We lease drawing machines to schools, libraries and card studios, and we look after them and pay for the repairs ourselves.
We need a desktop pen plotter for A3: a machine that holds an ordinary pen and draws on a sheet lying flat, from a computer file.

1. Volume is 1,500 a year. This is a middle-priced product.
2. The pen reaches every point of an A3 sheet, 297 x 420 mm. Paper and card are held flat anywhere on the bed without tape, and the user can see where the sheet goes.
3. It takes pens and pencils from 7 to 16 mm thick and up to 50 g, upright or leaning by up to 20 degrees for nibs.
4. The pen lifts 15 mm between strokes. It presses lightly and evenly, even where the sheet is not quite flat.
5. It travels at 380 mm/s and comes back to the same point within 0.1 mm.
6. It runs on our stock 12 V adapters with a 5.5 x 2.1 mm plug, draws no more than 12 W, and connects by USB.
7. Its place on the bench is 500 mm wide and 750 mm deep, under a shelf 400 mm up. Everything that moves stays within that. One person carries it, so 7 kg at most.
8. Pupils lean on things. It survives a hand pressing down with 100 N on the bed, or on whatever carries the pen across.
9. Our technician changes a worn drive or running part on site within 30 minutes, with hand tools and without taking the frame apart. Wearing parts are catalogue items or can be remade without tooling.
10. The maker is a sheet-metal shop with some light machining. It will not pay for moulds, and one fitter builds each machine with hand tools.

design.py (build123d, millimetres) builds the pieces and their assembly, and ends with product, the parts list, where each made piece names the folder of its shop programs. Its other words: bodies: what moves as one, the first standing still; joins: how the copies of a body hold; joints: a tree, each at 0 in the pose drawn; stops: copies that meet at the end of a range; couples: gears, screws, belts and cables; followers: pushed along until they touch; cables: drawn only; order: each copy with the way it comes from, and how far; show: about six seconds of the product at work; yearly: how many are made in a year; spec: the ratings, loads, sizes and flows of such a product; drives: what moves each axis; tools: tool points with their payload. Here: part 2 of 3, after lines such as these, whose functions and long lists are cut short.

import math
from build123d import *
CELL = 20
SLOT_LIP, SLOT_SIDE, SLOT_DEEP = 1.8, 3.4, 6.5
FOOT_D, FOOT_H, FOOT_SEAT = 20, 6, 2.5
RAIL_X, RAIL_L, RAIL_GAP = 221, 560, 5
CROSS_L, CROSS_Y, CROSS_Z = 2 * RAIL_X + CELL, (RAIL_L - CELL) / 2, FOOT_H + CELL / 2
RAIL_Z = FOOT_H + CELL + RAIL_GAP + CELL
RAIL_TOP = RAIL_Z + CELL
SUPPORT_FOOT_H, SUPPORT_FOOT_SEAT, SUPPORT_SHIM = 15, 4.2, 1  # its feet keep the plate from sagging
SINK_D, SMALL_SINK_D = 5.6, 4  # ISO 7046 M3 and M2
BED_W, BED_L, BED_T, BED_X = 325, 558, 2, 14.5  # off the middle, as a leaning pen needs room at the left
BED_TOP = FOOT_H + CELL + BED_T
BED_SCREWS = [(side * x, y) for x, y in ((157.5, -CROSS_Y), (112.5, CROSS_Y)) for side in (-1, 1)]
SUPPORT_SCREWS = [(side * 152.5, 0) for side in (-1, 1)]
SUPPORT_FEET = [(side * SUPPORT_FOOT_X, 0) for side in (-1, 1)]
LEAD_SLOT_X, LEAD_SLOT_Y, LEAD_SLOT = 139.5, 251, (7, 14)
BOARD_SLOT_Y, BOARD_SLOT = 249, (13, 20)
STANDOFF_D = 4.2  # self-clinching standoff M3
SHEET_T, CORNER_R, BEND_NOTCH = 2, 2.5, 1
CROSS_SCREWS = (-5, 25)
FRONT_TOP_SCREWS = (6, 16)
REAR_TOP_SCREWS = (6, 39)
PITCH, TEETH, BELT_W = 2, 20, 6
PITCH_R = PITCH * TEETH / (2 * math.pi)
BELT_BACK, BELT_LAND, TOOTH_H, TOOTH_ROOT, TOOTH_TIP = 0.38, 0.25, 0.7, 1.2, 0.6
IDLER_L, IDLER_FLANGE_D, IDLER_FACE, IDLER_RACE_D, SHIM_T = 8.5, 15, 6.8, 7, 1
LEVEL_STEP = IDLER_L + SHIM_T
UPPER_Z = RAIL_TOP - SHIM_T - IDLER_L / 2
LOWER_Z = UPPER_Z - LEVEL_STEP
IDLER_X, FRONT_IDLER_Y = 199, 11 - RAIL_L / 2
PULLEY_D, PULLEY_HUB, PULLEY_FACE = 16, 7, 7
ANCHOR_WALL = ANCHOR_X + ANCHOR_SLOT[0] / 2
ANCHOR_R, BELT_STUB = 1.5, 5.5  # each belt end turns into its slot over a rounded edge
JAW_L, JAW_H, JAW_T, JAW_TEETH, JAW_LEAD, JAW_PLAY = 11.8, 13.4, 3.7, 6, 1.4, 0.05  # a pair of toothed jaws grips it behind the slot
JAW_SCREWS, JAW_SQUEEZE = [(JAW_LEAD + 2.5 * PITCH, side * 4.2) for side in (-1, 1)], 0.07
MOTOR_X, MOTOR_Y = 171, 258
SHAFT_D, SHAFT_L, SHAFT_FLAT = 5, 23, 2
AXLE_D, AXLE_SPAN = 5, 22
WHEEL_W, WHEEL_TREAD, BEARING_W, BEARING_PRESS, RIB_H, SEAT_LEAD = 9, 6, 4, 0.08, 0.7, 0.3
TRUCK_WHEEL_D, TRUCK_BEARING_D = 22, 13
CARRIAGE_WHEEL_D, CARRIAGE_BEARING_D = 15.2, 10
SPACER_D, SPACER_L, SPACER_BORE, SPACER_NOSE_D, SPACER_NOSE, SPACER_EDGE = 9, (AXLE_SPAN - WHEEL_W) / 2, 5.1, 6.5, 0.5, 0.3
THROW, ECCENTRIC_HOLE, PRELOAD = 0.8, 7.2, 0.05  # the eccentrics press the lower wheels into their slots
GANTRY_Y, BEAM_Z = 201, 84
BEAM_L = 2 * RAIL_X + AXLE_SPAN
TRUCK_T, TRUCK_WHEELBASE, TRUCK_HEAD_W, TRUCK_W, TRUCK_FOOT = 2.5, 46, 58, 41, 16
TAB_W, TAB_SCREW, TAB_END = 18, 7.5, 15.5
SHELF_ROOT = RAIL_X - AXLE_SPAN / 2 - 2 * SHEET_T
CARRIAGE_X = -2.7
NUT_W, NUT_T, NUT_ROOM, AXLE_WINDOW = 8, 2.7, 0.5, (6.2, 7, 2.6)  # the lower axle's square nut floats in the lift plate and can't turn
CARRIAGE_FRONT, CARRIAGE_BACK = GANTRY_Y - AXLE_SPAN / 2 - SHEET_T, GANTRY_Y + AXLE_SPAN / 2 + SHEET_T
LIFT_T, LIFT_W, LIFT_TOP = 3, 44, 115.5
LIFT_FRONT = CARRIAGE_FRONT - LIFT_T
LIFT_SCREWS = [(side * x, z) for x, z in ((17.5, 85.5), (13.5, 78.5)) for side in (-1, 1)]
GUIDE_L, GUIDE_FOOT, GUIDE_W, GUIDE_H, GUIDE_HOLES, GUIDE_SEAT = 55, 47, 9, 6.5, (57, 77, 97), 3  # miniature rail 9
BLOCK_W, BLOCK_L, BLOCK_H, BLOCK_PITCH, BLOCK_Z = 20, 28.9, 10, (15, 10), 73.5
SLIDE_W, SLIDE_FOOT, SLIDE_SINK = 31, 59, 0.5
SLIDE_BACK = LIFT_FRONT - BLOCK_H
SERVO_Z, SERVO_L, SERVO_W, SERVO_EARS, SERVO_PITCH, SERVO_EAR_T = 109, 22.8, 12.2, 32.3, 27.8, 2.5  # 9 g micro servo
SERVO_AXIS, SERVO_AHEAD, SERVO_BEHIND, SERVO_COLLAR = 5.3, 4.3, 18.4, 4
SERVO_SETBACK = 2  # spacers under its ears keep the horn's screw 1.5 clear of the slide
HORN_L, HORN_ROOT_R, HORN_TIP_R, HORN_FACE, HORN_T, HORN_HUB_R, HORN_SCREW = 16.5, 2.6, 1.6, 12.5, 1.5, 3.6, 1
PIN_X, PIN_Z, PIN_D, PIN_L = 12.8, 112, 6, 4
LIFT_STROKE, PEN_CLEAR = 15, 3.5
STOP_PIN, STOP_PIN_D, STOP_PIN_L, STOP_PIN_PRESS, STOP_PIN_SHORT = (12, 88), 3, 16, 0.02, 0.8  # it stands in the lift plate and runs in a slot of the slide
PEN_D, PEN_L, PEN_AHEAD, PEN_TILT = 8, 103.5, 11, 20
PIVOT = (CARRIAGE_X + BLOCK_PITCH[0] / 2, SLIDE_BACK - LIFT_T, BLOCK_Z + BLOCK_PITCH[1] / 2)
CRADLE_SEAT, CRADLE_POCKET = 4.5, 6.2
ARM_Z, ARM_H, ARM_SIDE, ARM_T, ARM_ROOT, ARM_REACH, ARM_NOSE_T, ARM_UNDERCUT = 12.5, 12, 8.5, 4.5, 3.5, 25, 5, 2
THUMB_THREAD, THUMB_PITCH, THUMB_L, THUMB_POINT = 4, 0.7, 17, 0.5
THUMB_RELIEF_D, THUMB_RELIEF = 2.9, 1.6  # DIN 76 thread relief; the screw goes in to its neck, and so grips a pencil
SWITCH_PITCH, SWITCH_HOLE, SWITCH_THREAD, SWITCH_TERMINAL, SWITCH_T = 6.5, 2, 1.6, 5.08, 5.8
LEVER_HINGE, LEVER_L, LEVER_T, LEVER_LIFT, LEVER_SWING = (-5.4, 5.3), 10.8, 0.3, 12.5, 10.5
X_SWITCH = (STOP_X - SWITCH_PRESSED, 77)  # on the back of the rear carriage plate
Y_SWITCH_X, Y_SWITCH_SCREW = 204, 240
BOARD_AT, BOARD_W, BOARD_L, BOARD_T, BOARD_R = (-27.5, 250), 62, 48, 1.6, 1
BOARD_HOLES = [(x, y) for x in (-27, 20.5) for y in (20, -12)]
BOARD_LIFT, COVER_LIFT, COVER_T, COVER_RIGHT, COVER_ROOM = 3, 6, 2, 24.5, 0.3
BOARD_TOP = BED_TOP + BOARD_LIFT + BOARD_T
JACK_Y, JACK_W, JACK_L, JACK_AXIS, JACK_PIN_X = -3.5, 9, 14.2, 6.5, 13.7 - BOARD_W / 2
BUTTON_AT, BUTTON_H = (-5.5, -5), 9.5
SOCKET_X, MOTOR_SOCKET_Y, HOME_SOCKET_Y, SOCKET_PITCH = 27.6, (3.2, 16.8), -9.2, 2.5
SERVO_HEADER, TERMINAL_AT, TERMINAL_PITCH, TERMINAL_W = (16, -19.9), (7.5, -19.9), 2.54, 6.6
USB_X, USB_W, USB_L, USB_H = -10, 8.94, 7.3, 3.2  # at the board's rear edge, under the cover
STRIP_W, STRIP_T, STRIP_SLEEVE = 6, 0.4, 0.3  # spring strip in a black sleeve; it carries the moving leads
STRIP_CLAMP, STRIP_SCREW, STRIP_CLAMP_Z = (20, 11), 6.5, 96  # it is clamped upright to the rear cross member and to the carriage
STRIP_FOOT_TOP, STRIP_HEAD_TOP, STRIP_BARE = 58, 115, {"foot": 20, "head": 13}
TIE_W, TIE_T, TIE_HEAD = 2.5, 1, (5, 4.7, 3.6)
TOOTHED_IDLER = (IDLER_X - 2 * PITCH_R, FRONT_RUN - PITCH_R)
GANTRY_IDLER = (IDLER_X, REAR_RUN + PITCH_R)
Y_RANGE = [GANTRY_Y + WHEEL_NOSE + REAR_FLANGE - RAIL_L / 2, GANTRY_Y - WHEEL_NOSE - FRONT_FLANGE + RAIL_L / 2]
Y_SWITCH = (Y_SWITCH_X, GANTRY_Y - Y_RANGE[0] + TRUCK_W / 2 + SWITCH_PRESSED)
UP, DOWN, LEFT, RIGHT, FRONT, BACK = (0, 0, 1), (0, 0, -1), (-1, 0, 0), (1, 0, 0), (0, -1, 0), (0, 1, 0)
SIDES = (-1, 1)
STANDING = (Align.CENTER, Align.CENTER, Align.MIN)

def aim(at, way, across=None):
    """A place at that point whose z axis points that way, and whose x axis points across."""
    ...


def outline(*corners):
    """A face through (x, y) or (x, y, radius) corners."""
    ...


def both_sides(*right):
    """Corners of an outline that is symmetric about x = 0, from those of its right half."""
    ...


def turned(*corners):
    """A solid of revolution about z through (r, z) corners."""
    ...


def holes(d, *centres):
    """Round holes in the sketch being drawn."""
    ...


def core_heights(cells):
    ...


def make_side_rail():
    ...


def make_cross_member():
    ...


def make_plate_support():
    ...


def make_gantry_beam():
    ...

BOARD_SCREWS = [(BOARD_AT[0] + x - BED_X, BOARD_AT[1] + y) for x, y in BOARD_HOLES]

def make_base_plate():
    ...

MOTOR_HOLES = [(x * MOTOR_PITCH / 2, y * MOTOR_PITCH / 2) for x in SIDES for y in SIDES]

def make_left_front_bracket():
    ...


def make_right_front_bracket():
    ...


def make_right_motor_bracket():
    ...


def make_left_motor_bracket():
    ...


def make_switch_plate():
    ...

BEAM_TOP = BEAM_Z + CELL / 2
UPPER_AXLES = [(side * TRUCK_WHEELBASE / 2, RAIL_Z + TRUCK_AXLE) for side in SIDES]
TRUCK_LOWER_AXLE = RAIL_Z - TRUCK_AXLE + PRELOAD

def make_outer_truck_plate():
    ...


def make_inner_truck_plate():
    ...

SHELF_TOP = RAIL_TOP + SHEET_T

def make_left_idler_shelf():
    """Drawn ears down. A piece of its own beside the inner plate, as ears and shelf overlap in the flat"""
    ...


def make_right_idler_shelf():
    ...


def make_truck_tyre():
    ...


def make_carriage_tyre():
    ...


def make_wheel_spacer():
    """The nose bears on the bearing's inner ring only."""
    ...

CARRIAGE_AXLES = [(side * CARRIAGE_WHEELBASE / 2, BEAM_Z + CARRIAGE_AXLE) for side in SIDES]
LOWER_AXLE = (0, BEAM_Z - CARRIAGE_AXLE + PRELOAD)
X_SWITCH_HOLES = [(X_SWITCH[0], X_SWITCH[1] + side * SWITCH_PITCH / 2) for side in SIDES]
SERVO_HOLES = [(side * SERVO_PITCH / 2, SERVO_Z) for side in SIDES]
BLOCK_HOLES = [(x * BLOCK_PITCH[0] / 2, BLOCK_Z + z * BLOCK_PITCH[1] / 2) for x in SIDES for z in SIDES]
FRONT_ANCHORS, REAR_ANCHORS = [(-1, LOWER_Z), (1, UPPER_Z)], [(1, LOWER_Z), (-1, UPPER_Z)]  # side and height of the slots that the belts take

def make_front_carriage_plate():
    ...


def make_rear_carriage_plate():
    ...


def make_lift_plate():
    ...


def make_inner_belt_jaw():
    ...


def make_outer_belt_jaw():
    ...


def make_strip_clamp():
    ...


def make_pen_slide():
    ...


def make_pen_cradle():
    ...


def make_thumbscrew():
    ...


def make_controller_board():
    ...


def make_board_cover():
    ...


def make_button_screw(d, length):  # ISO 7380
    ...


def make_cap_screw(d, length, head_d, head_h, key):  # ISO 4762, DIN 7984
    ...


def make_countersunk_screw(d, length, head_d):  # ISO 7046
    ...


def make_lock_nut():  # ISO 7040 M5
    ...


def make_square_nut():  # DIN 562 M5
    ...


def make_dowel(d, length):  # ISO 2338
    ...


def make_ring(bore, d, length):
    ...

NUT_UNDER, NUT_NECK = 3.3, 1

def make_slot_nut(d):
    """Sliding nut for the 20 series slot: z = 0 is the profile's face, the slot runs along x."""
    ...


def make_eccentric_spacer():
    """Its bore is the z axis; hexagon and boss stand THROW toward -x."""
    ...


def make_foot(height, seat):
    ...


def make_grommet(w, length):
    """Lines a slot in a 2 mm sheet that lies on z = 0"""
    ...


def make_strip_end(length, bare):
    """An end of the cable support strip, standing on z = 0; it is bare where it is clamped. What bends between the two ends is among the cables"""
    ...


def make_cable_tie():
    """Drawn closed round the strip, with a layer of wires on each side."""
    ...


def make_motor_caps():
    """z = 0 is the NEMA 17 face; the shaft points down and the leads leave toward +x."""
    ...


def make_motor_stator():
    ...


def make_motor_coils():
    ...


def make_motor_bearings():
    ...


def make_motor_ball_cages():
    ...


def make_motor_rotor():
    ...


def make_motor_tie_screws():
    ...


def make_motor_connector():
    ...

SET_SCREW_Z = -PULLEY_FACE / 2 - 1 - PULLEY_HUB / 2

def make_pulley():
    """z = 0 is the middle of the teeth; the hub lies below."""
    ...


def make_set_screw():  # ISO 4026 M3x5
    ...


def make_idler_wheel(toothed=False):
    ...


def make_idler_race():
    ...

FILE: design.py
def belt_corners(side):
    """The pitch line, (x, y, radius), of the belt whose motor is on that side, as far as it keeps its shape: from the front idler by the motor to the far rear corner."""
    r, inner, outer = PITCH_R, IDLER_X - PITCH_R, IDLER_X + PITCH_R
    corners = [(inner, TOOTHED_IDLER[1] - Y_RANGE[1] - IDLER_L, 0), (inner, FRONT_IDLER_Y - r, r), (outer, FRONT_IDLER_Y - r, r), (outer, MOTOR_Y - r, r),
               (MOTOR_X - r, MOTOR_Y - r, r), (MOTOR_X - r, MOTOR_Y + r, r), (outer, MOTOR_Y + r, r), (outer, MOTOR_Y + 3 * r, r), (-outer, MOTOR_Y + 3 * r, r),
               (-outer, GANTRY_IDLER[1] + IDLER_L, 0)]
    return [(side * x, y, radius) for x, y, radius in corners]


def belt_spans(corners):
    """A pitch line's runs and bends in turn: (length before, length, start, heading, turn), where turn is the signed radius, or 0 for a run."""
    spans, s = [], 0
    for a, b, c in zip(corners, corners[1:], corners[2:] + [None]):
        line = Vector(b[:2]) - Vector(a[:2])
        way, run = line.normalized(), line.length - a[2] - b[2]
        if run > 1e-6:
            spans.append((s, run, Vector(a[:2]) + way * a[2], way, 0))
            s += run
        if c:
            spans.append((s, b[2] * math.pi / 2, Vector(b[:2]) - way * b[2], way, math.copysign(b[2], way.cross(Vector(c[:2]) - Vector(b[:2])).Z)))
            s += spans[-1][1]
    return spans


def belt_point(spans, s, left):
    """The point s along the pitch line, and so far to its left."""
    before, _, start, way, turn = next(span for span in reversed(spans) if span[0] <= s)
    normal = Vector(-way.Y, way.X)
    if not turn:
        return start + way * (s - before) + normal * left
    return start + normal * turn + (normal * (left - turn)).rotate(Axis.Z, math.degrees((s - before) / turn))


def tooth_angle(side, centre):
    """Where a tooth of that belt sits on the wheel about centre."""
    spans = belt_spans(belt_corners(side))
    before = next(s for s, _, start, _, turn in spans if turn and abs((start - Vector(centre)).length - PITCH_R) < 1e-3)
    tooth = belt_point(spans, (math.ceil(before / PITCH) + 0.5) * PITCH, 0) - Vector(centre)
    return math.degrees(math.atan2(tooth.Y, tooth.X)) % (360 / TEETH)


def toothed_band(corners, side):
    """A length of belt along that pitch line, with its back to the left (side 1) or to the right."""
    spans = belt_spans(corners)
    length = spans[-1][0] + spans[-1][1]
    form = [(-TOOTH_ROOT / 2, BELT_LAND), (-TOOTH_TIP / 2, BELT_LAND + TOOTH_H), (TOOTH_TIP / 2, BELT_LAND + TOOTH_H), (TOOTH_ROOT / 2, BELT_LAND)]
    stations = [(0, BELT_LAND), *[((k + 0.5) * PITCH + u, h) for k in range(int(length / PITCH)) for u, h in form], (length, BELT_LAND)]
    teeth = [belt_point(spans, s, -side * h) for s, h in stations]
    back = []
    for s, run, _, _, turn in spans:
        a, b, c = [belt_point(spans, s + run * f, side * BELT_BACK) for f in (0, 0.5, 1)]
        back.append(Edge.make_three_point_arc(a, b, c) if turn else Edge.make_line(a, c))
    with BuildPart() as belt:
        rim = Wire([*back, *Wire.make_polygon([back[0] @ 0, *teeth, back[-1] @ 1], close=False).edges()])
        extrude(Face(rim), amount=BELT_W, dir=UP)
    return belt.part


def make_belt(side):
    """The stretch that lies on the frame's wheels; it stands still here, and the two stretches that run with the gantry are among the cables"""
    return toothed_band(belt_corners(side), side)


def make_belt_end(plate_t, side):
    """A belt's end on the carriage: from its jaws through the slot, whose wall is x = 0, and round the edge of a plate that lies below y = 0.
    At the front (side 1) its back lies on the plate, at the rear its teeth."""
    lift = BELT_BACK if side > 0 else BELT_LAND + TOOTH_H
    with BuildPart() as end:
        with Locations((0, 0, -BELT_W / 2)):
            add(toothed_band([(-lift, JAW_LEAD + (JAW_TEETH - 0.5) * PITCH, 0), (-lift, -plate_t - lift, ANCHOR_R + lift), (BELT_STUB, -plate_t - lift, 0)], side))
    return end.part


# ---------------------------------------------------------------- bought: pen lift; z points forward, y up

GUIDE_TRACK = (GUIDE_W / 2, GUIDE_H - 2.2)


def make_guide_rail():
    with BuildPart() as rail:
        with BuildSketch(Plane.XZ):
            Rectangle(GUIDE_W, GUIDE_H, align=(Align.CENTER, Align.MIN))
            holes(1.6, *both_sides(GUIDE_TRACK))
        extrude(amount=-GUIDE_L)
        with Locations(*[(0, z - GUIDE_FOOT, GUIDE_H) for z in GUIDE_HOLES]):
            CounterBoreHole(1.75, 3, GUIDE_H - GUIDE_SEAT)
    return rail.part


def make_guide_block():
    with BuildPart() as block:
        for length, inset in ((BLOCK_L - 10, 0), (BLOCK_L, 0.3)):  # steel body and end caps
            with Locations((0, 0, 2)):
                Box(BLOCK_W - 2 * inset, length, BLOCK_H - 2 - inset, align=STANDING)
        with BuildSketch(Plane.XZ):
            Rectangle(GUIDE_W + 0.1, GUIDE_H + 0.05, align=(Align.CENTER, Align.MIN))
            holes(1.52, *both_sides(GUIDE_TRACK))
        extrude(amount=BLOCK_L, both=True, mode=Mode.SUBTRACT)
        with Locations(*[(x, z - BLOCK_Z, BLOCK_H) for x, z in BLOCK_HOLES]):
            Hole(1.5, 3)
    return block.part


SERVO_NOSE = SERVO_AHEAD + SERVO_COLLAR


def make_servo_case():
    """z = 0 is the front of the ears."""
    with BuildPart() as case:
        with BuildSketch(Plane.XY.offset(-SERVO_BEHIND)):
            RectangleRounded(SERVO_L, SERVO_W, 0.6)
        extrude(amount=SERVO_BEHIND + SERVO_AHEAD)
        with BuildSketch():
            RectangleRounded(SERVO_EARS, SERVO_W, 1)
            holes(2.2, *[(x, 0) for x, _ in SERVO_HOLES])
        extrude(amount=-SERVO_EAR_T)
        with BuildSketch(Plane.XY.offset(SERVO_AHEAD)):  # covers of the output and the third gear
            with Locations((SERVO_AXIS, 0)):
                Circle(5.8)
            with Locations((SERVO_AXIS - 6.6, 0)):
                Circle(2.8)
        extrude(amount=SERVO_COLLAR)
        with Locations((SERVO_AXIS, 0, SERVO_NOSE)):
            Hole(2.45, SERVO_COLLAR)
        for z in (-SERVO_EAR_T - 1, 4 - SERVO_BEHIND):  # seams of the case
            with BuildSketch(Plane.XY.offset(z)):
                Rectangle(SERVO_L + 1, SERVO_W + 1)
                RectangleRounded(SERVO_L - 0.4, SERVO_W - 0.4, 0.5, mode=Mode.SUBTRACT)
            extrude(amount=-0.25, mode=Mode.SUBTRACT)
    return case.part


def make_servo_output():
    """Output shaft with its single horn, which points along x."""
    flank = math.asin((HORN_ROOT_R - HORN_TIP_R) / HORN_L)
    s, c = math.sin(flank), math.cos(flank)
    with BuildPart() as horn:
        add(turned((0, SERVO_AHEAD + 0.1), (2.4, SERVO_AHEAD + 0.1), (2.4, SERVO_NOSE + 0.3), (HORN_HUB_R, SERVO_NOSE + 0.3), (HORN_HUB_R, HORN_FACE),
                   (1.8, HORN_FACE), (1.6, HORN_FACE + HORN_SCREW), (0, HORN_FACE + HORN_SCREW)))
        with BuildSketch(Plane.XY.offset(HORN_FACE)):
            add(outline(*[(x + r * s, way * r * c) for x, r, way in ((0, HORN_ROOT_R, -1), (HORN_L, HORN_TIP_R, -1), (HORN_L, HORN_TIP_R, 1), (0, HORN_ROOT_R, 1))]))
            with Locations((HORN_L, 0)):
                Circle(HORN_TIP_R)
            holes(1, *[(HORN_L - 2.2 * k, 0) for k in range(6)])
        extrude(amount=-HORN_T)
    return horn.part


def horn_angle(lift):
    """The horn's angle over level at which it holds the slide so far above where it is drawn."""
    x, z = PIN_X - SERVO_AXIS, PIN_Z + lift - SERVO_Z
    return math.degrees(math.atan2(z, x) - math.asin((HORN_ROOT_R + PIN_D / 2) / math.hypot(x, z)) + math.asin((HORN_ROOT_R - HORN_TIP_R) / HORN_L))


def make_pen():
    """A fineliner with its cap posted; z = 0 is the tip."""
    r, cap = PEN_D / 2, 66
    with BuildPart() as pen:
        add(turned((0, 0), (0.3, 0), (0.45, 3.5), (1.1, 3.5), (1.4, 5.5), (1.9, 5.5), (2.2, 9.5), (3.3, 9.5), (3.3, 10.3), (r - 0.2, 10.3), (r - 0.2, 28), (r, 29), (r, cap - 0.5),
                   (r - 0.3, cap - 0.5), (r - 0.3, cap), (r, cap), (r, PEN_L - 2), (r - 0.4, PEN_L - 2), (r - 0.4, PEN_L, 0.6), (0, PEN_L)))
        with BuildSketch(Plane.YZ):  # clip
            add(outline((1 - r, PEN_L - 2.5), (-r - 2, PEN_L - 2.5, 0.8), (-r - 2, cap + 2, 0.6), (-r - 0.3, cap + 2.5), (-r - 1.2, cap + 6), (-r - 1.2, PEN_L - 10), (1 - r, PEN_L - 10)))
        extrude(amount=1.8, both=True)
    return pen.part


# ---------------------------------------------------------------- bought: switches, sockets and plugs

def make_switch_case():
    """A broad side lies on z = 0, the origin between the two holes, the lever toward +y."""
    with BuildPart() as case:
        with BuildSketch():
            add(outline(*both_sides((6.4, -1.5), (6.4, 5))))
            holes(SWITCH_HOLE, *both_sides((SWITCH_PITCH / 2, 0)))
        extrude(amount=SWITCH_T)
        with Locations((*LEVER_HINGE, SWITCH_T / 2)):
            Cylinder(0.65, 3.4, mode=Mode.SUBTRACT)
        with Locations(*[(x, -3, SWITCH_T / 2) for x in (-SWITCH_TERMINAL, 0, SWITCH_TERMINAL)]):  # terminals
            Box(0.5, 4, 1.2)
    return case.part


def make_switch_lever():
    """Its hinge is the z axis."""
    with BuildPart() as lever:
        Cylinder(0.6, 3.2)
        Box(LEVER_L, LEVER_T, 3.2, align=(Align.MIN, Align.CENTER, Align.CENTER))
    return lever.part


SOCKET_W, SOCKET_H, PLUG_TOP, PLUG_GRIP = 5.75, 7, 9.8, 0.04


def make_socket(poles):
    """XH header; its row of poles lies along y."""
    length = SOCKET_PITCH * (poles - 1) + 4.9
    with BuildPart() as socket:
        Box(SOCKET_W, length, SOCKET_H, align=STANDING)
        with Locations((0, 0, 2)):
            Box(4.2, length - 1.6, SOCKET_H, align=STANDING, mode=Mode.SUBTRACT)
        with Locations(*[(SOCKET_W / 2, side * (length / 2 - 2.5), 3) for side in SIDES]):  # keyways
            Box(2, 1.2, SOCKET_H, align=STANDING, mode=Mode.SUBTRACT)
    return socket.part


def make_plug(poles):
    length = SOCKET_PITCH * (poles - 1) + 4.9
    with BuildPart() as plug:
        with Locations((0, 0, 2)):
            Box(4.2 + PLUG_GRIP, length - 1.6 + PLUG_GRIP, PLUG_TOP - 2, align=STANDING)
        with Locations(*[(2.3, side * (length / 2 - 2.5), 3.5) for side in SIDES]):  # keys
            Box(1, 1.1, PLUG_TOP - 3.5, align=STANDING)
    return plug.part


HEADER_PITCH, HEADER_FACE, SERVO_PLUG_L = 2.54, 4, 14


def header_pins(mode, size=0.64):
    with Locations(*[(0, k * HEADER_PITCH, HEADER_PITCH / 2) for k in (-1, 0, 1)]):
        Box(HEADER_FACE + 6, size, size, align=(Align.MIN, Align.CENTER, Align.CENTER), mode=mode)


def make_servo_header():
    with BuildPart() as header:
        with Locations((HEADER_FACE, 0, 0)):
            Box(HEADER_PITCH, 3 * HEADER_PITCH, HEADER_PITCH, align=(Align.MAX, Align.CENTER, Align.MIN))
        header_pins(Mode.ADD)
        with Locations(*[(0, k * HEADER_PITCH, 0) for k in (-1, 0, 1)]):
            Box(0.64, 0.64, HEADER_PITCH / 2 + 0.32, align=STANDING)
    return header.part


def make_servo_plug():
    with BuildPart() as plug:
        with Locations((HEADER_FACE, 0, HEADER_PITCH / 2)):
            Box(SERVO_PLUG_L, 3 * HEADER_PITCH, HEADER_PITCH - 0.1, align=(Align.MIN, Align.CENTER, Align.CENTER))
        header_pins(Mode.SUBTRACT, 0.64 - PLUG_GRIP)
    return plug.part


def make_power_jack():
    """5.5 x 2.1 barrel socket; its mouth lies on x = 0."""
    with BuildPart() as jack:
        Box(3.5, JACK_W, 11, align=(Align.MIN, Align.CENTER, Align.MIN))
        with BuildSketch(Plane.YZ):
            Rectangle(JACK_W, JACK_AXIS, align=(Align.CENTER, Align.MIN))
            with Locations((0, JACK_AXIS)):
                Circle(4)
        extrude(amount=JACK_L)
        with Locations(Location((0, 0, JACK_AXIS), (0, 90, 0))):
            Cylinder(2.75, 9.5, align=STANDING, mode=Mode.SUBTRACT)
            Cylinder(1, 10, align=STANDING)
    return jack.part


def make_usb_socket():
    """USB type C receptacle; its mouth lies on y = 0 and looks back."""
    with BuildPart() as socket:
        with BuildSketch(Plane.XZ):
            with Locations((0, USB_H / 2)):
                RectangleRounded(USB_W, USB_H, 1.2)
        extrude(amount=USB_L)
        with BuildSketch(Plane.XZ):
            with Locations((0, USB_H / 2)):
                RectangleRounded(USB_W - 0.6, USB_H - 0.6, 0.9)
                Rectangle(6.7, 0.7, mode=Mode.SUBTRACT)  # the tongue stays
        extrude(amount=USB_L - 1, mode=Mode.SUBTRACT)
    return socket.part


POWER_PLUG_L = 30


def make_power_plug():
    relief = [p for k in range(5) for p in ((3.6 - k / 4, 19 + 2.2 * k), (3.5 - k / 4, 20.4 + 2.2 * k), (2, 20.4 + 2.2 * k), (2, 21.2 + 2.2 * k))]
    with BuildPart() as plug:
        add(turned((1.05, -9.5), (2.75, -9.5), (2.75, 0.5), (4.5, 0.5, 0.8), (4.5, 16), *relief, (0, POWER_PLUG_L), (0, 0.5), (1.05, 0.5)))
    return plug.part


def make_button_body():
    with BuildPart() as body:
        Box(6, 6, 3.5, align=STANDING)
        with Locations((0, 0, 3.5)):
            Hole(1.8, 2)
    return body.part


def make_button_stem():
    with BuildPart() as stem:
        add(turned((0, 1.8), (1.75, 1.8), (1.75, BUTTON_H, 0.4), (0, BUTTON_H)))
    return stem.part


# ---------------------------------------------------------------- places

def upright(x, y, z):
    """On a face of the carriage, z pointing forward."""
    return aim((CARRIAGE_X + x, y, z), FRONT)


def sunk(places, depth):
    return [place * Pos(0, 0, -depth) for place in places]


RAIL_END = RAIL_L / 2
CORNERS = [(side, end) for end in SIDES for side in SIDES]  # front left, front right, rear left, rear right
rail_end_screws = [aim((side * RAIL_X, end * (RAIL_END + SHEET_T), RAIL_Z + z), (0, end, 0)) for side, end in CORNERS for z in core_heights(2)]

rail_top_screws = [aim((side * RAIL_X, end * (RAIL_END - y), SHELF_TOP), UP, BACK) for side, end in CORNERS for y in (FRONT_TOP_SCREWS if end < 0 else REAR_TOP_SCREWS)]
cross_screws = [aim((side * (RAIL_X - x), end * (RAIL_END + SHEET_T), CROSS_Z), (0, end, 0)) for side, end in CORNERS for x in CROSS_SCREWS]
foot_screws = [aim((side * RAIL_X, end * CROSS_Y, FOOT_H - FOOT_SEAT), DOWN) for side, end in CORNERS]
bed_screws = [Pos(BED_X + x, y, BED_TOP) for x, y in BED_SCREWS]
support_screws = [Pos(BED_X + x, y, BED_TOP) for x, y in SUPPORT_SCREWS]
support_feet = [Pos(BED_X + x, y, SUPPORT_FOOT_H) for x, y in SUPPORT_FEET]
switch_plate_screws = [aim((RAIL_X, Y_SWITCH_SCREW + y, RAIL_Z - CELL - SHEET_T), DOWN, BACK) for y in (0, CELL / 2)]
beam_top_screws = [Pos(side * (BEAM_L / 2 - TAB_SCREW), GANTRY_Y, BEAM_TOP + TRUCK_T) for side in SIDES]

motors = [Pos(side * MOTOR_X, MOTOR_Y, SHELF_TOP) * Rot(0, 0, 90 + side * 90) for side in SIDES]
shaft_turns = [Rot(0, 0, tooth_angle(side, (side * MOTOR_X, MOTOR_Y))) for side in SIDES]
pulleys = [Pos(-MOTOR_X, MOTOR_Y, LOWER_Z) * shaft_turns[0] * Rot(180, 0, 0), Pos(MOTOR_X, MOTOR_Y, UPPER_Z) * shaft_turns[1]]
set_screws = [pulley * aim((x, y, SET_SCREW_Z), way) for pulley in pulleys for x, y, way in ((SHAFT_FLAT + 5, 0, RIGHT), (0, SHAFT_D / 2 + 5, BACK))]

# Idler posts: x, y, the heights of the idlers on it, and its body. The left motor drives the lower belt.
LEVEL = {-1: LOWER_Z, 1: UPPER_Z}
POSTS = [post for side in SIDES for post in (
    (side * IDLER_X, FRONT_IDLER_Y, [LEVEL[side]], "frame"),
    (side * IDLER_X, MOTOR_Y - 2 * PITCH_R, [LEVEL[side]], "frame"),
    (side * IDLER_X, MOTOR_Y + 2 * PITCH_R, [UPPER_Z, LOWER_Z], "frame"),
    (side * GANTRY_IDLER[0], GANTRY_IDLER[1], [LEVEL[-side]], "gantry"),
    (side * TOOTHED_IDLER[0], TOOTHED_IDLER[1], [LEVEL[side]], "gantry"))]
TOOTHED_POSTS = [POSTS[4], POSTS[9]]
SMOOTH = [(post, z) for post in POSTS if post not in TOOTHED_POSTS for z in post[2]]
LONG_POSTS = [post for post in POSTS if LOWER_Z in post[2]]
SHORT_POSTS = [post for post in POSTS if LOWER_Z not in post[2]]
SPACED_POSTS = [post for post in POSTS if post[2] == [LOWER_Z]]
smooth_idlers = [Pos(post[0], post[1], z) for post, z in SMOOTH]
toothed_idlers = [Pos(x, y, z) for x, y, (z,), _ in TOOTHED_POSTS]
IDLER_SHIMS = [(post, z) for post in POSTS for z in (post[2][0] + IDLER_L / 2, *[level - IDLER_L / 2 - SHIM_T for level in post[2]])]  # they bear on the inner rings only

# Belt ends, front then rear: at the slot's outer wall, x outward and y into the room between the carriage plates. Their jaws close on the belt's back and its lands.
anchors = [aim((CARRIAGE_X + side * ANCHOR_WALL, y, z), (0, 0, side * way), (side, 0, 0))
           for y, way, slots in ((CARRIAGE_FRONT, 1, FRONT_ANCHORS), (CARRIAGE_BACK - SHEET_T, -1, REAR_ANCHORS)) for side, z in slots]
JAW_GAP = BELT_BACK + BELT_LAND - JAW_SQUEEZE
jaw_middles = [place * Pos(-(BELT_BACK + BELT_LAND) / 2 - teeth, 0) for place, teeth in zip(anchors, (0, 0, TOOTH_H, TOOTH_H))]
inner_jaws = [place * aim((-JAW_GAP / 2, 0, 0), DOWN, BACK) for place in jaw_middles]
outer_jaws = [place * aim((JAW_GAP / 2, 0, 0), UP, BACK) for place in jaw_middles]
jaw_screws = [jaw * aim((x, -JAW_T, z), FRONT) for jaw in outer_jaws for x, z in JAW_SCREWS]

# The cable support strip: at its foot a clamp plate lies under it as packing. The places are on the strip's middle, level with the screws.
STRIP_FOOT, STRIP_HEAD = Vector(BED_X, RAIL_END - CELL - SHEET_T - STRIP_T / 2, CROSS_Z), Vector(CARRIAGE_X, CARRIAGE_BACK + STRIP_T / 2, STRIP_CLAMP_Z)
strip_faces = [aim(STRIP_FOOT, FRONT), aim(STRIP_HEAD, BACK)]
strip_screws = [[face * Pos(side * STRIP_SCREW, 0, STRIP_T / 2 + SHEET_T) for side in SIDES] for face in strip_faces]
TIES = [Vector(at.X, at.Y, top - TIE_HEAD[1]) for at, top in ((STRIP_FOOT, STRIP_FOOT_TOP), (STRIP_HEAD, STRIP_HEAD_TOP))]

# Axles: at the wheel's middle, z toward the screw's head, but on the carriage's lower axle toward its nut. Each truck and the carriage have two upper wheels, then the lower one.
truck_axles = [aim((side * RAIL_X, GANTRY_Y + y, z), (side, 0, 0)) for side in SIDES for y, z in (*UPPER_AXLES, (THROW, TRUCK_LOWER_AXLE))]
carriage_axles = [upright(x, GANTRY_Y, z) for x, z in (*CARRIAGE_AXLES, (THROW, LOWER_AXLE[1]))]
axles = truck_axles + carriage_axles
PLAIN, ECCENTRIC = (0, 1, 3, 4, 6, 7, 8), (2, 5)  # the carriage's lower axle has one eccentric, behind the rear plate, where spanner and key reach it
spacer_seats = [aim((0, 0, AXLE_SPAN / 2), DOWN), Pos(0, 0, -AXLE_SPAN / 2)]
bearing_seats = [Pos(0, 0, WHEEL_W / 2 - BEARING_W), Pos(0, 0, -WHEEL_W / 2)]
axle_nuts = [axle * aim((0, 0, -AXLE_SPAN / 2 - SHEET_T - under), DOWN) for axle, under in zip(axles, (SHEET_T, SHEET_T, 1, SHEET_T, SHEET_T, 1, 0, 0))]
carriage_eccentric = carriage_axles[2] * aim((0, 0, -AXLE_SPAN / 2 - SHEET_T), DOWN)

servo = upright(0, CARRIAGE_FRONT + SERVO_SETBACK, SERVO_Z)
switches = [aim((*Y_SWITCH, RAIL_Z - CELL - SHEET_T), DOWN), aim((CARRIAGE_X + X_SWITCH[0], CARRIAGE_BACK + SWITCH_T, X_SWITCH[1]), FRONT, DOWN)]
switch_screws = [switches[0] * Pos(side * SWITCH_PITCH / 2, 0, SWITCH_T) for side in SIDES] + [aim((CARRIAGE_X + x, CARRIAGE_BACK + SWITCH_T, z), BACK) for x, z in X_SWITCH_HOLES]
levers = [place * Pos(*LEVER_HINGE, SWITCH_T / 2) * Rot(0, 0, LEVER_LIFT) for place in switches]
on_board = Pos(*BOARD_AT, BOARD_TOP)
motor_sockets = [on_board * Pos(SOCKET_X, y) for y in MOTOR_SOCKET_Y]
PEN_TIP = (PIVOT[0], PIVOT[1] - PEN_AHEAD, BED_TOP + PEN_CLEAR)

if __name__ == "__main__":
    side_rail, cross_member, outer_plate, inner_plate = make_side_rail(), make_cross_member(), make_outer_truck_plate(), make_inner_truck_plate()
    truck_tyre, carriage_tyre, wheel_spacer, eccentric = make_truck_tyre(), make_carriage_tyre(), make_wheel_spacer(), make_eccentric_spacer()
    m5x8, m5x12, m5x20, m5x30, m5x35 = [make_button_screw(5, length) for length in (8, 12, 20, 30, 35)]
    m3x6, m3x10, m3x14 = [make_button_screw(3, length) for length in (6, 10, 14)]
    m4x8, m4x12 = [make_button_screw(4, length) for length in (8, 12)]
    m3x5_sunk, m5x35_low, set_screw, lock_nut = make_countersunk_screw(3, 5, SINK_D), make_cap_screw(5, 35, 8.5, 3.5, 3), make_set_screw(), make_lock_nut()
    m2x8_sunk, m2x8_cap, switch_screw = make_countersunk_screw(2, 8, SMALL_SINK_D), make_cap_screw(2, 8, 3.8, 2, 1.5), make_cap_screw(SWITCH_THREAD, 8, 3, 1.6, 1.5)
    m3x6_cap, m3x8_cap = [make_cap_screw(3, length, 5.5, 3, 2.5) for length in (6, 8)]
    nut_m3, nut_m4, nut_m5 = [make_slot_nut(d) for d in (3, 4, 5)]
    truck_inner, truck_outer = make_ring(AXLE_D, 7.6, BEARING_W), make_ring(8.1, TRUCK_BEARING_D, BEARING_W)
    carriage_inner, carriage_outer = make_ring(AXLE_D, 6.6, BEARING_W), make_ring(7, CARRIAGE_BEARING_D, BEARING_W)
    shim, washer, idler_spacer = make_ring(SPACER_BORE, SPACER_NOSE_D, SHIM_T), make_ring(5.3, 10, 1), make_ring(5.3, 8, LEVEL_STEP)
    standoff, cover_spacer, lift_sleeve = make_ring(3, STANDOFF_D, BED_T + BOARD_LIFT), make_ring(3.2, PIN_D, COVER_LIFT), make_ring(3.2, PIN_D, PIN_L)
    caps, stator, coils, motor_bearings, ball_cages = make_motor_caps(), make_motor_stator(), make_motor_coils(), make_motor_bearings(), make_motor_ball_cages()
    rotor, tie_screws, connector, pulley = make_motor_rotor(), make_motor_tie_screws(), make_motor_connector(), make_pulley()
    smooth_wheel, toothed_wheel, idler_race = make_idler_wheel(), make_idler_wheel(True), make_idler_race()
    front_belt_end, rear_belt_end, inner_jaw, outer_jaw = make_belt_end(LIFT_T, 1), make_belt_end(SHEET_T, -1), make_inner_belt_jaw(), make_outer_belt_jaw()
    strip_foot, strip_head = [make_strip_end(top - at.Z + STRIP_CLAMP[1] / 2, STRIP_BARE[end]) for end, at, top in (("foot", STRIP_FOOT, STRIP_FOOT_TOP), ("head", STRIP_HEAD, STRIP_HEAD_TOP))]
    strip_clamp, cable_tie, servo_spacer = make_strip_clamp(), make_cable_tie(), make_ring(2.2, 4, SERVO_SETBACK)
    foot, support_foot, foot_shim = make_foot(FOOT_H, FOOT_SEAT), make_foot(SUPPORT_FOOT_H, SUPPORT_FOOT_SEAT), make_ring(4.3, 12, SUPPORT_SHIM)
    lead_grommet, switch_case, switch_lever, socket, plug = make_grommet(*LEAD_SLOT), make_switch_case(), make_switch_lever(), make_socket(4), make_plug(4)

    assembly = Compound(children=[
        Pos(BED_X, 0, BED_TOP - BED_T) * make_base_plate(),  # Base plate-1
        *[Pos(side * RAIL_X, 0, RAIL_Z) * Rot(0, 0, 90) * side_rail for side in SIDES],  # Side rail
        *[Pos(0, end * CROSS_Y, CROSS_Z) * cross_member for end in SIDES],  # Cross member
        Pos(BED_X, 0, BED_TOP - BED_T) * make_plate_support(),  # Plate support-1
        Pos(-RAIL_X, -RAIL_END, RAIL_TOP) * make_left_front_bracket(),  # Left front bracket-1
        Pos(RAIL_X, -RAIL_END, RAIL_TOP) * make_right_front_bracket(),  # Right front bracket-1
        Pos(-RAIL_X, RAIL_END, RAIL_TOP) * Rot(0, 0, 180) * make_left_motor_bracket(),  # Left motor bracket-1
        Pos(RAIL_X, RAIL_END, RAIL_TOP) * Rot(0, 0, 180) * make_right_motor_bracket(),  # Right motor bracket-1
        *[place * m5x12 for place in rail_end_screws],  # Rail end screw
        *[place * m5x8 for place in rail_top_screws],  # Rail top screw
        *[place * nut_m5 for place in sunk(rail_top_screws, SHEET_T)],  # Rail slot nut
        *[place * m5x8 for place in cross_screws],  # Cross member screw
        *[place * nut_m5 for place in sunk(cross_screws, SHEET_T)],  # Cross member slot nut
        *[Pos(side * RAIL_X, end * CROSS_Y, FOOT_H) * foot for side, end in CORNERS],  # Foot
        *[place * m4x8 for place in foot_screws],  # Foot screw
        *[place * nut_m4 for place in sunk(foot_screws, FOOT_SEAT)],  # Foot slot nut
        *[place * m4x8 for place in bed_screws],  # Plate screw
        *[place * nut_m4 for place in sunk(bed_screws, BED_T)],  # Plate slot nut
        *[place * m3x8_cap for place in support_screws],  # Support screw
        *[place * support_foot for place in support_feet],  # Support foot
        *[place * foot_shim for place in support_feet],  # Support foot shim
        *[place * aim((0, 0, -SUPPORT_FOOT_SEAT), DOWN) * m4x12 for place in support_feet],  # Support foot screw
        *[Pos(BED_X + side * LEAD_SLOT_X, LEAD_SLOT_Y, BED_TOP - BED_T) * lead_grommet for side in SIDES],  # Motor lead grommet
        Pos(BED_X, BOARD_SLOT_Y, BED_TOP - BED_T) * make_grommet(*BOARD_SLOT),  # Board slot grommet-1
        Pos(STRIP_FOOT - (0, 0, STRIP_CLAMP[1] / 2)) * strip_foot,  # Support strip foot-1
        Pos(STRIP_HEAD - (0, 0, STRIP_CLAMP[1] / 2)) * strip_head,  # Support strip head-1
        *[place * strip_clamp for place in (*sunk(strip_faces[:1], STRIP_T / 2 + SHEET_T), *sunk(strip_faces, -STRIP_T / 2))],  # Strip clamp
        *[place * m3x10 for place in strip_screws[0]],  # Strip foot screw
        *[place * nut_m3 for place in sunk(strip_screws[0], STRIP_T + 2 * SHEET_T)],  # Strip slot nut
        *[place * m3x6 for place in strip_screws[1]],  # Strip head screw
        *[Pos(at) * cable_tie for at in TIES],  # Cable tie

        *[place * caps for place in motors],  # Motor caps
        *[place * stator for place in motors],  # Motor stator
        *[place * coils for place in motors],  # Motor coils
        *[place * motor_bearings for place in motors],  # Motor bearings
        *[place * ball_cages for place in motors],  # Motor ball cages
        *[place * tie_screws for place in motors],  # Motor tie screws
        *[place * connector for place in motors],  # Motor connector
        *[Pos(place.position) * turn * rotor for place, turn in zip(motors, shaft_turns)],  # Motor rotor
        *[place * aim((x, y, -SHEET_T), DOWN) * m3x6 for place in motors for x, y in MOTOR_HOLES],  # Motor screw
        *[place * pulley for place in pulleys],  # Drive pulley
        *[place * set_screw for place in set_screws],  # Pulley set screw
        *[place * smooth_wheel for place in smooth_idlers],  # Smooth idler
        *[place * idler_race for place in smooth_idlers],  # Smooth idler race
        *[place * toothed_wheel for place in toothed_idlers],  # Toothed idler
        *[place * idler_race for place in toothed_idlers],  # Toothed idler race
        *[Pos(x, y, SHELF_TOP) * m5x30 for x, y, _, _ in LONG_POSTS],  # Long idler screw
        *[Pos(x, y, SHELF_TOP) * m5x20 for x, y, _, _ in SHORT_POSTS],  # Short idler screw
        *[Pos(x, y, RAIL_TOP - LEVEL_STEP) * idler_spacer for x, y, _, _ in SPACED_POSTS],  # Idler spacer
        *[Pos(post[0], post[1], z) * shim for post, z in IDLER_SHIMS],  # Idler shim
        *[aim((x, y, levels[-1] - IDLER_L / 2 - SHIM_T), DOWN, BACK) * lock_nut for x, y, levels, _ in POSTS],  # Idler nut
        Pos(0, 0, LOWER_Z - BELT_W / 2) * make_belt(-1),  # Lower belt-1
        Pos(0, 0, UPPER_Z - BELT_W / 2) * make_belt(1),  # Upper belt-1
        *[place * front_belt_end for place in anchors[:2]],  # Front belt end
        *[place * rear_belt_end for place in anchors[2:]],  # Rear belt end
        *[place * inner_jaw for place in inner_jaws],  # Inner belt jaw
        *[place * outer_jaw for place in outer_jaws],  # Outer belt jaw
        *[place * m2x8_sunk for place in jaw_screws],  # Belt clamp screw

        Pos(0, GANTRY_Y, BEAM_Z) * make_gantry_beam(),  # Gantry beam-1
        *[Pos(side * BEAM_L / 2, GANTRY_Y, BEAM_TOP) * Rot(0, 0, side * 90) * outer_plate for side in SIDES],  # Outer truck plate
        *[aim((side * (SHELF_ROOT + SHEET_T), GANTRY_Y, RAIL_Z), (side, 0, 0), (0, side, 0)) * inner_plate for side in SIDES],  # Inner truck plate
        aim((-SHELF_ROOT, GANTRY_Y, SHELF_TOP), DOWN, BACK) * make_left_idler_shelf(),  # Left idler shelf-1
        aim((SHELF_ROOT, GANTRY_Y, SHELF_TOP), DOWN, FRONT) * make_right_idler_shelf(),  # Right idler shelf-1
        *[aim((side * (BEAM_L / 2 + TRUCK_T), GANTRY_Y, BEAM_Z), (side, 0, 0)) * m5x12 for side in SIDES],  # Beam end screw
        *[place * m5x8 for place in beam_top_screws],  # Beam top screw
        *[place * nut_m5 for place in sunk(beam_top_screws, TRUCK_T)],  # Beam slot nut
        *[axle * truck_tyre for axle in truck_axles],  # Truck tyre
        *[axle * seat * truck_inner for axle in truck_axles for seat in bearing_seats],  # Truck bearing inner ring
        *[axle * seat * truck_outer for axle in truck_axles for seat in bearing_seats],  # Truck bearing outer ring
        *[axle * Pos(0, 0, AXLE_SPAN / 2 + TRUCK_T) * m5x35 for axle in truck_axles],  # Truck axle screw
        *[axle * Pos(0, 0, BEARING_W - WHEEL_W / 2) * shim for axle in axles],  # Bearing shim
        *[axles[k] * seat * wheel_spacer for k in PLAIN for seat in spacer_seats],  # Wheel spacer
        *[place * eccentric for place in (*[axles[k] * seat for k in ECCENTRIC for seat in spacer_seats], carriage_eccentric)],  # Eccentric spacer
        *[axle_nuts[k] * Pos(0, 0, -1) * washer for k in ECCENTRIC],  # Axle washer
        *[place * lock_nut for place in axle_nuts],  # Axle nut

        upright(0, CARRIAGE_FRONT + SHEET_T, BEAM_Z) * make_front_carriage_plate(),  # Front carriage plate-1
        upright(0, CARRIAGE_BACK, BEAM_Z) * make_rear_carriage_plate(),  # Rear carriage plate-1
        *[axle * carriage_tyre for axle in carriage_axles],  # Carriage tyre
        *[axle * seat * carriage_inner for axle in carriage_axles for seat in bearing_seats],  # Carriage bearing inner ring
        *[axle * seat * carriage_outer for axle in carriage_axles for seat in bearing_seats],  # Carriage bearing outer ring
        *[axle * Pos(0, 0, AXLE_SPAN / 2 + SHEET_T) * m5x35_low for axle in carriage_axles[:2]],  # Upper carriage axle screw
        carriage_eccentric * Pos(0, 0, SPACER_L) * m5x35,  # Lower carriage axle screw-1
        carriage_axles[2] * Pos(0, 0, AXLE_SPAN / 2 + SHEET_T) * make_square_nut(),  # Lower carriage axle nut-1
        upright(0, CARRIAGE_FRONT, BEAM_Z) * make_lift_plate(),  # Lift plate-1
        *[aim((CARRIAGE_X + x, CARRIAGE_FRONT + SHEET_T, z), BACK) * m3x5_sunk for x, z in LIFT_SCREWS],  # Lift plate screw
        upright(STOP_PIN[0], PIVOT[1] + STOP_PIN_SHORT + STOP_PIN_L, STOP_PIN[1]) * make_dowel(STOP_PIN_D, STOP_PIN_L),  # Slide stop pin-1
        upright(0, LIFT_FRONT, GUIDE_FOOT) * make_guide_rail(),  # Guide rail-1
        upright(0, LIFT_FRONT, BLOCK_Z) * make_guide_block(),  # Guide block-1
        *[upright(0, LIFT_FRONT - GUIDE_SEAT, z) * m3x6_cap for z in GUIDE_HOLES],  # Guide screw
        servo * make_servo_case(),  # Servo case-1
        servo * Pos(SERVO_AXIS, 0) * Rot(0, 0, horn_angle(0)) * make_servo_output(),  # Servo horn-1
        *[servo * Pos(x, 0) * servo_spacer for x, _ in SERVO_HOLES],  # Servo spacer
        *[servo * aim((x, 0, -SERVO_EAR_T), DOWN) * m2x8_cap for x, _ in SERVO_HOLES],  # Servo screw

        upright(0, SLIDE_BACK, BEAM_Z) * make_pen_slide(),  # Pen slide-1
        *[upright(x, PIVOT[1] + SLIDE_SINK, z) * m3x5_sunk for x, z in BLOCK_HOLES[:2]],  # Slide screw
        upright(PIN_X, SLIDE_BACK + PIN_L, PIN_Z) * lift_sleeve,  # Lift sleeve-1
        aim((CARRIAGE_X + PIN_X, SLIDE_BACK + PIN_L, PIN_Z), BACK) * m3x6,  # Lift sleeve screw-1
        Pos(PIVOT) * make_pen_cradle(),  # Pen cradle-1
        *[upright(x, PIVOT[1] - CRADLE_SEAT, z) * m3x10 for x, z in BLOCK_HOLES[2:]],  # Cradle screw
        Pos(PIVOT) * aim((0, -PEN_AHEAD - PEN_D / 2 - THUMB_L, ARM_Z), FRONT) * make_thumbscrew(),  # Thumbscrew-1
        Pos(PEN_TIP) * make_pen(),  # Pen-1

        Pos(RAIL_X, Y_SWITCH_SCREW, RAIL_Z - CELL - SHEET_T) * make_switch_plate(),  # Switch plate-1
        *[place * m4x8 for place in switch_plate_screws],  # Switch plate screw
        *[place * nut_m4 for place in sunk(switch_plate_screws, SHEET_T)],  # Switch plate slot nut
        *[place * switch_case for place in switches],  # Home switch
        *[place * switch_lever for place in levers],  # Home switch lever
        *[place * switch_screw for place in switch_screws],  # Switch screw

        on_board * Pos(0, 0, -BOARD_T) * make_controller_board(),  # Controller board-1
        on_board * Pos(0, 0, COVER_LIFT) * make_board_cover(),  # Board cover-1
        *[Pos(BED_X + x, y, BED_TOP - BED_T) * standoff for x, y in BOARD_SCREWS],  # Board standoff
        *[on_board * Pos(x, y) * cover_spacer for x, y in BOARD_HOLES],  # Cover spacer
        *[on_board * Pos(x, y, COVER_LIFT + COVER_T) * m3x14 for x, y in BOARD_HOLES],  # Board screw
        *[place * socket for place in motor_sockets],  # Motor socket
        *[place * plug for place in motor_sockets],  # Motor plug
        on_board * Pos(SOCKET_X, HOME_SOCKET_Y) * make_socket(3),  # Home socket-1
        on_board * Pos(SOCKET_X, HOME_SOCKET_Y) * make_plug(3),  # Home plug-1
        on_board * Pos(SERVO_HEADER) * make_servo_header(),  # Servo header-1
        on_board * Pos(SERVO_HEADER) * make_servo_plug(),  # Servo plug-1
        on_board * Pos(-BOARD_W / 2, JACK_Y) * make_power_jack(),  # Power jack-1
        on_board * Pos(USB_X, BOARD_L / 2) * make_usb_socket(),  # USB socket-1
        on_board * aim((-BOARD_W / 2, JACK_Y, JACK_AXIS), LEFT) * make_power_plug(),  # Power plug-1
        on_board * Pos(BUTTON_AT) * make_button_body(),  # Pause button-1
        on_board * Pos(BUTTON_AT) * make_button_stem(),  # Pause button cap-1
    ])


# ---------------------------------------------------------------- the product

def named(name, *numbers):
    return [f"{name}-{n}" for n in numbers]


def first(name, count):
    return named(name, *range(1, count + 1))


def made(folder, material, finish, **more):
    return {"folder": folder, "material": material, "finish": finish, **more}


def bought(name, material, finish, grams, **more):
    return {"bought": name, "material": material, "finish": finish, "grams": grams, **more}


def tapped(d, pitch, start, end, male=False):
    return {"male": male, "d": d, "pitch": pitch, "from": list(start), "to": list(end)}


def standard(name, finish="blackened steel"):
    return {"bought": name, "finish": finish}


def slot_nut(d, pitch):
    return bought(f"sliding T-slot nut, 20 series, slot 6, M{d}", "mild steel", "zinc steel", 2, threads=[tapped(d, pitch, (0, 0, NUT_NECK - SLOT_LIP), (0, 0, -SLOT_LIP - NUT_UNDER))])


def nylon_sleeve(length):
    return bought(f"round spacer M3 x {length}, bore 3.2, outside 6, nylon", "PA6", "white plastic", round(0.023 * length, 2))


STAINLESS, PROFILE = ("stainless steel 304", "stainless steel"), ("aluminium 6063-T6", "aluminium")
STEPPER = "NEMA 17 stepper motor, 42 x 30, D shaft 5, 1.8 deg, 0.22 N m, 1.3 A, 12 V"
SMOOTH_IDLER, TOOTHED = [f"GT2 idler pulley on two ball bearings, {face}, bore 5, flanges 15, 8.5 wide" for face in ("smooth", "20 teeth")]
BELT = "timing belt GT2, 2 mm pitch, 6 wide, glass cords, open, 1960 long"
STRIP = "stainless spring steel strip 301, 6 x 0.4, 650 long, in black heat-shrink sleeve"
GUIDE, SERVO = "profile rail and carriage miniature 9, standard, 55 long, 1.86 kN", "hobby servo micro 9 g with potentiometer, plastic gears, 0.15 N m, 5 V"
SWITCH, BUTTON = "subminiature microswitch with lever, 13 x 6, 3 A", "tact switch 6 x 6 x 9.5 with red cap, 12 V 50 mA"
SMALL_BEARING = "ball bearing MR105ZZ, 5 x 10 x 4"

PIECES = {
    "Base plate": made("base_plate", "steel DC01", "black paint"),
    "Side rail": made("side_rail", *PROFILE),
    "Cross member": made("cross_member", *PROFILE),
    "Plate support": made("plate_support", *PROFILE),
    "Gantry beam": made("gantry_beam", *PROFILE),
    "Left front bracket": made("left_front_bracket", *STAINLESS),
    "Right front bracket": made("right_front_bracket", *STAINLESS),
    "Left motor bracket": made("left_motor_bracket", *STAINLESS),
    "Right motor bracket": made("right_motor_bracket", *STAINLESS),
    "Outer truck plate": made("outer_truck_plate", *STAINLESS),
    "Inner truck plate": made("inner_truck_plate", *STAINLESS),
    "Left idler shelf": made("left_idler_shelf", *STAINLESS),
    "Right idler shelf": made("right_idler_shelf", *STAINLESS),
    "Front carriage plate": made("front_carriage_plate", *STAINLESS),
    "Rear carriage plate": made("rear_carriage_plate", *STAINLESS),
    "Lift plate": made("lift_plate", *STAINLESS),
    "Pen slide": made("pen_slide", *STAINLESS),

    "Switch plate": made("switch_plate", *STAINLESS),
    "Strip clamp": made("strip_clamp", *STAINLESS),
    "Inner belt jaw": made("inner_belt_jaw", "aluminium 6063-T6", "black anodised"),
    "Outer belt jaw": made("outer_belt_jaw", "aluminium 6063-T6", "black anodised"),
    "Pen cradle": made("pen_cradle", "aluminium 6063-T6", "black paint", threads=[tapped(THUMB_THREAD, THUMB_PITCH, (0, -ARM_REACH, ARM_Z), (0, -ARM_REACH - ARM_NOSE_T, ARM_Z))]),
    "Thumbscrew": made("thumbscrew", "stainless steel 303", "stainless steel", threads=[tapped(THUMB_THREAD, THUMB_PITCH, (0, 0, -THUMB_L), (0, 0, -THUMB_RELIEF), True)]),
    "Truck tyre": made("truck_tyre", "acetal (POM)", "black plastic"),
    "Carriage tyre": made("carriage_tyre", "acetal (POM)", "black plastic"),
    "Wheel spacer": made("wheel_spacer", "aluminium 6061-T6", "aluminium"),
    "Controller board": made("controller_board", "FR4", "green plastic"),
    "Board cover": made("board_cover", "acrylic", "clear"),

    **{name: standard("ISO7380 M5x8") for name in ("Rail top screw", "Cross member screw", "Beam top screw")},
    **{name: standard("ISO7380 M5x12") for name in ("Rail end screw", "Beam end screw")},
    **{name: standard("ISO7380 M5x35") for name in ("Truck axle screw", "Lower carriage axle screw")},
    **{name: standard("ISO7380 M4x8") for name in ("Foot screw", "Plate screw", "Switch plate screw")},
    **{name: standard("ISO7380 M3x6") for name in ("Motor screw", "Lift sleeve screw", "Strip head screw")},
    **{name: standard("ISO7380 M3x10") for name in ("Cradle screw", "Strip foot screw")},
    **{name: bought("countersunk screw ISO 7046 M3x5, cross recess", "stainless steel", "stainless steel", 0.3, threads=[tapped(3, 0.5, (0, 0, -1.3), (0, 0, -5), True)])
       for name in ("Lift plate screw", "Slide screw")},
    "Belt clamp screw": bought("countersunk screw ISO 7046 M2x8, cross recess", "stainless steel", "blackened steel", 0.2, threads=[tapped(2, 0.4, (0, 0, -1), (0, 0, -8), True)]),
    "Servo screw": standard("ISO4762 M2x8", "stainless steel"),
    "Switch screw": standard("ISO4762 M1.6x8", "stainless steel"),
    **{name: standard("ISO7040 M5", "zinc steel") for name in ("Idler nut", "Axle nut")},
    "Long idler screw": standard("ISO7380 M5x30"),
    "Short idler screw": standard("ISO7380 M5x20"),
    "Support screw": standard("ISO4762 M3x8"),
    "Board screw": standard("ISO7380 M3x14"),
    "Guide screw": standard("ISO4762 M3x6", "stainless steel"),
    "Support foot screw": standard("ISO7380 M4x12"),
    "Pulley set screw": standard("ISO4026 M3x5"),
    "Axle washer": standard("ISO7089 M5", "zinc steel"),
    "Slide stop pin": standard("ISO2338 3x16", "stainless steel"),
    "Lower carriage axle nut": bought("thin square nut DIN 562 M5", "mild steel", "zinc steel", 1, threads=[tapped(5, 0.8, (0, 0, 0), (0, 0, NUT_T))]),
    "Strip slot nut": slot_nut(3, 0.5),
    "Upper carriage axle screw": bought("low head socket screw DIN 7984 M5x35", "alloy steel", "blackened steel", 6.3, threads=[tapped(5, 0.8, (0, 0, -19), (0, 0, -35), True)]),
    **{name: slot_nut(5, 0.8) for name in ("Rail slot nut", "Cross member slot nut", "Beam slot nut")},
    **{name: slot_nut(4, 0.7) for name in ("Foot slot nut", "Plate slot nut", "Switch plate slot nut")},
    "Foot": bought("rubber foot 20 x 6 with steel washer, screw hole M4", "rubber", "black rubber", 2.4),
    "Support foot": bought("rubber foot 20 x 15, screw hole M4, 20 kg", "rubber", "black rubber", 4.8),
    "Support foot shim": bought("large washer ISO 7093 M4, 4.3 x 12 x 1", "mild steel", "zinc steel", 0.8),
    **{name: bought(f"oblong rubber grommet for a {w} x {length} slot, 2 mm panel", "rubber", "black rubber", grams)
       for name, (w, length), grams in (("Motor lead grommet", LEAD_SLOT, 0.2), ("Board slot grommet", BOARD_SLOT, 0.3))},
    "Idler spacer": bought("aluminium round spacer M5 x 9.5 (3/8 inch), plain, outside 8", "aluminium", "aluminium", 0.7),
    "Eccentric spacer": bought("eccentric spacer for V wheels, bore 5, 6.5 high, throw 0.8", "stainless steel", "stainless steel", 3.4),
    **{name: bought("precision shim 5 x 6.5 x 1", "steel", "steel", 0.1) for name in ("Bearing shim", "Idler shim")},
    "Servo spacer": bought("round spacer M2 x 2, bore 2.2, outside 4, brass", "brass", "brass", 0.15),
    "Board standoff": standard("STANDOFF M3x5", "zinc steel"),
    "Lift sleeve": nylon_sleeve(PIN_L),
    "Cover spacer": nylon_sleeve(COVER_LIFT),
    "Cable tie": bought("cable tie 2.5 x 100, nylon, 80 N", "PA6", "black plastic", 0.1, flexible=True),
    "Support strip foot": bought(STRIP, "stainless spring steel 301", "black plastic", 1.1),
    "Support strip head": bought(STRIP, "stainless spring steel 301", "black plastic", 0.6),
    "Truck bearing inner ring": standard("BEARING 695", "steel"),
    "Truck bearing outer ring": standard("BEARING 695", "steel"),
    "Carriage bearing inner ring": bought(SMALL_BEARING, "bearing steel", "steel", 0.4),
    "Carriage bearing outer ring": bought(SMALL_BEARING, "bearing steel", "steel", 0.9),

    "Motor caps": bought(STEPPER, "die-cast aluminium", "aluminium", 55, threads=[tapped(3, 0.5, (x, y, 0), (x, y, 4.5)) for x, y in MOTOR_HOLES]),
    "Motor stator": bought(STEPPER, "laminated steel", "black paint", 70),
    "Motor coils": bought(STEPPER, "copper", "copper", 22),
    "Motor bearings": bought(STEPPER, "bearing steel", "steel", 5),
    "Motor ball cages": bought(STEPPER, "bearing steel", "steel", 5),
    "Motor tie screws": bought(STEPPER, "steel", "blackened steel", 5),
    "Motor connector": bought(STEPPER, "PA6", "white plastic", 0.6),
    "Motor rotor": bought(STEPPER, "steel", "steel", 52),
    "Drive pulley": bought("drive pulley with hub and two set screws for GT2 belt 6 wide, 20 teeth, bore 5", "aluminium 6061", "aluminium", 6,
                           threads=[tapped(3, 0.5, (x * SHAFT_D / 2, y * SHAFT_D / 2, SET_SCREW_Z), (x * PULLEY_D / 2, y * PULLEY_D / 2, SET_SCREW_Z)) for x, y in ((1, 0), (0, 1))]),
    "Smooth idler": bought(SMOOTH_IDLER, "aluminium", "aluminium", 3),
    "Smooth idler race": bought(SMOOTH_IDLER, "bearing steel", "steel", 1.4),
    "Toothed idler": bought(TOOTHED, "aluminium", "aluminium", 3),
    "Toothed idler race": bought(TOOTHED, "bearing steel", "steel", 1.4),
    "Lower belt": bought(BELT, "rubber", "black rubber", 15),
    "Upper belt": bought(BELT, "rubber", "black rubber", 15),
    **{name: bought(BELT, "rubber", "black rubber", 0.2) for name in ("Front belt end", "Rear belt end")},
    "Guide rail": bought(GUIDE, "bearing steel", "ground steel", 21),
    "Guide block": bought(GUIDE, "bearing steel", "ground steel", 16, threads=[tapped(3, 0.5, (x, z - BLOCK_Z, BLOCK_H), (x, z - BLOCK_Z, BLOCK_H - 3)) for x, z in BLOCK_HOLES]),
    "Servo case": bought(SERVO, "PA6-GF30", "black plastic", 8.3),
    "Servo horn": bought(SERVO, "acetal (POM)", "white plastic", 0.9),
    "Pen": bought("fineliner pen, 8 mm barrel", "PP", "white plastic", 7, prop=True),  # paper and its loose magnets are left out
    "Home switch": bought(SWITCH, "PBT", "black plastic", 0.5),
    "Home switch lever": bought(SWITCH, "stainless steel 301", "stainless steel", 0.1),
    "Motor socket": bought("XH header, 4 poles, 2.5 mm, 3 A", "PA6", "white plastic", 0.4),
    "Motor plug": bought("XH plug, keyed, 4 poles, 2.5 mm, 3 A", "PA6", "white plastic", 0.4),
    "Home socket": bought("XH header, 3 poles, 2.5 mm, 3 A", "PA6", "white plastic", 0.3),
    "Home plug": bought("XH plug, keyed, 3 poles, 2.5 mm, 3 A", "PA6", "white plastic", 0.3),
    "Servo header": bought("pin header, angled, 3 poles, 2.54 mm, 3 A", "PBT", "black plastic", 0.2),
    "Servo plug": bought("servo plug, 3 poles, 2.54 mm, 3 A", "PBT", "black plastic", 0.4),
    "Power jack": bought("right-angle power inlet DC-005 for 5.5 x 2.1 plugs, 24 V 2.5 A", "PBT", "black plastic", 1.5),
    "USB socket": bought("USB type C receptacle, USB 2.0, 16 contacts, shell soldered through the board", "stainless steel", "stainless steel", 0.7),
    "Power plug": bought("DC barrel plug 5.5 x 2.1 of the 12 V 1.5 A adapter", "PVC", "black plastic", 4),
    "Pause button": bought(BUTTON, "PA6", "black plastic", 0.3),
    "Pause button cap": bought(BUTTON, "acetal (POM)", "red plastic", 0.2),
}

WHEELS = [f"{place} {which} wheel" for place, row in (("left", "front rear"), ("right", "front rear"), ("carriage", "left right")) for which in (*row.split(), "lower")]
IDLERS = [(f"idler {k}", f"Smooth idler-{k}", f"Smooth idler race-{k}", post, z) for k, (post, z) in enumerate(SMOOTH, 1)]
IDLERS += [(f"toothed idler {k}", f"Toothed idler-{k}", f"Toothed idler race-{k}", post, post[2][0]) for k, post in enumerate(TOOTHED_POSTS, 1)]
BELT_ENDS = [*first("Front belt end", 2), *first("Rear belt end", 2)]
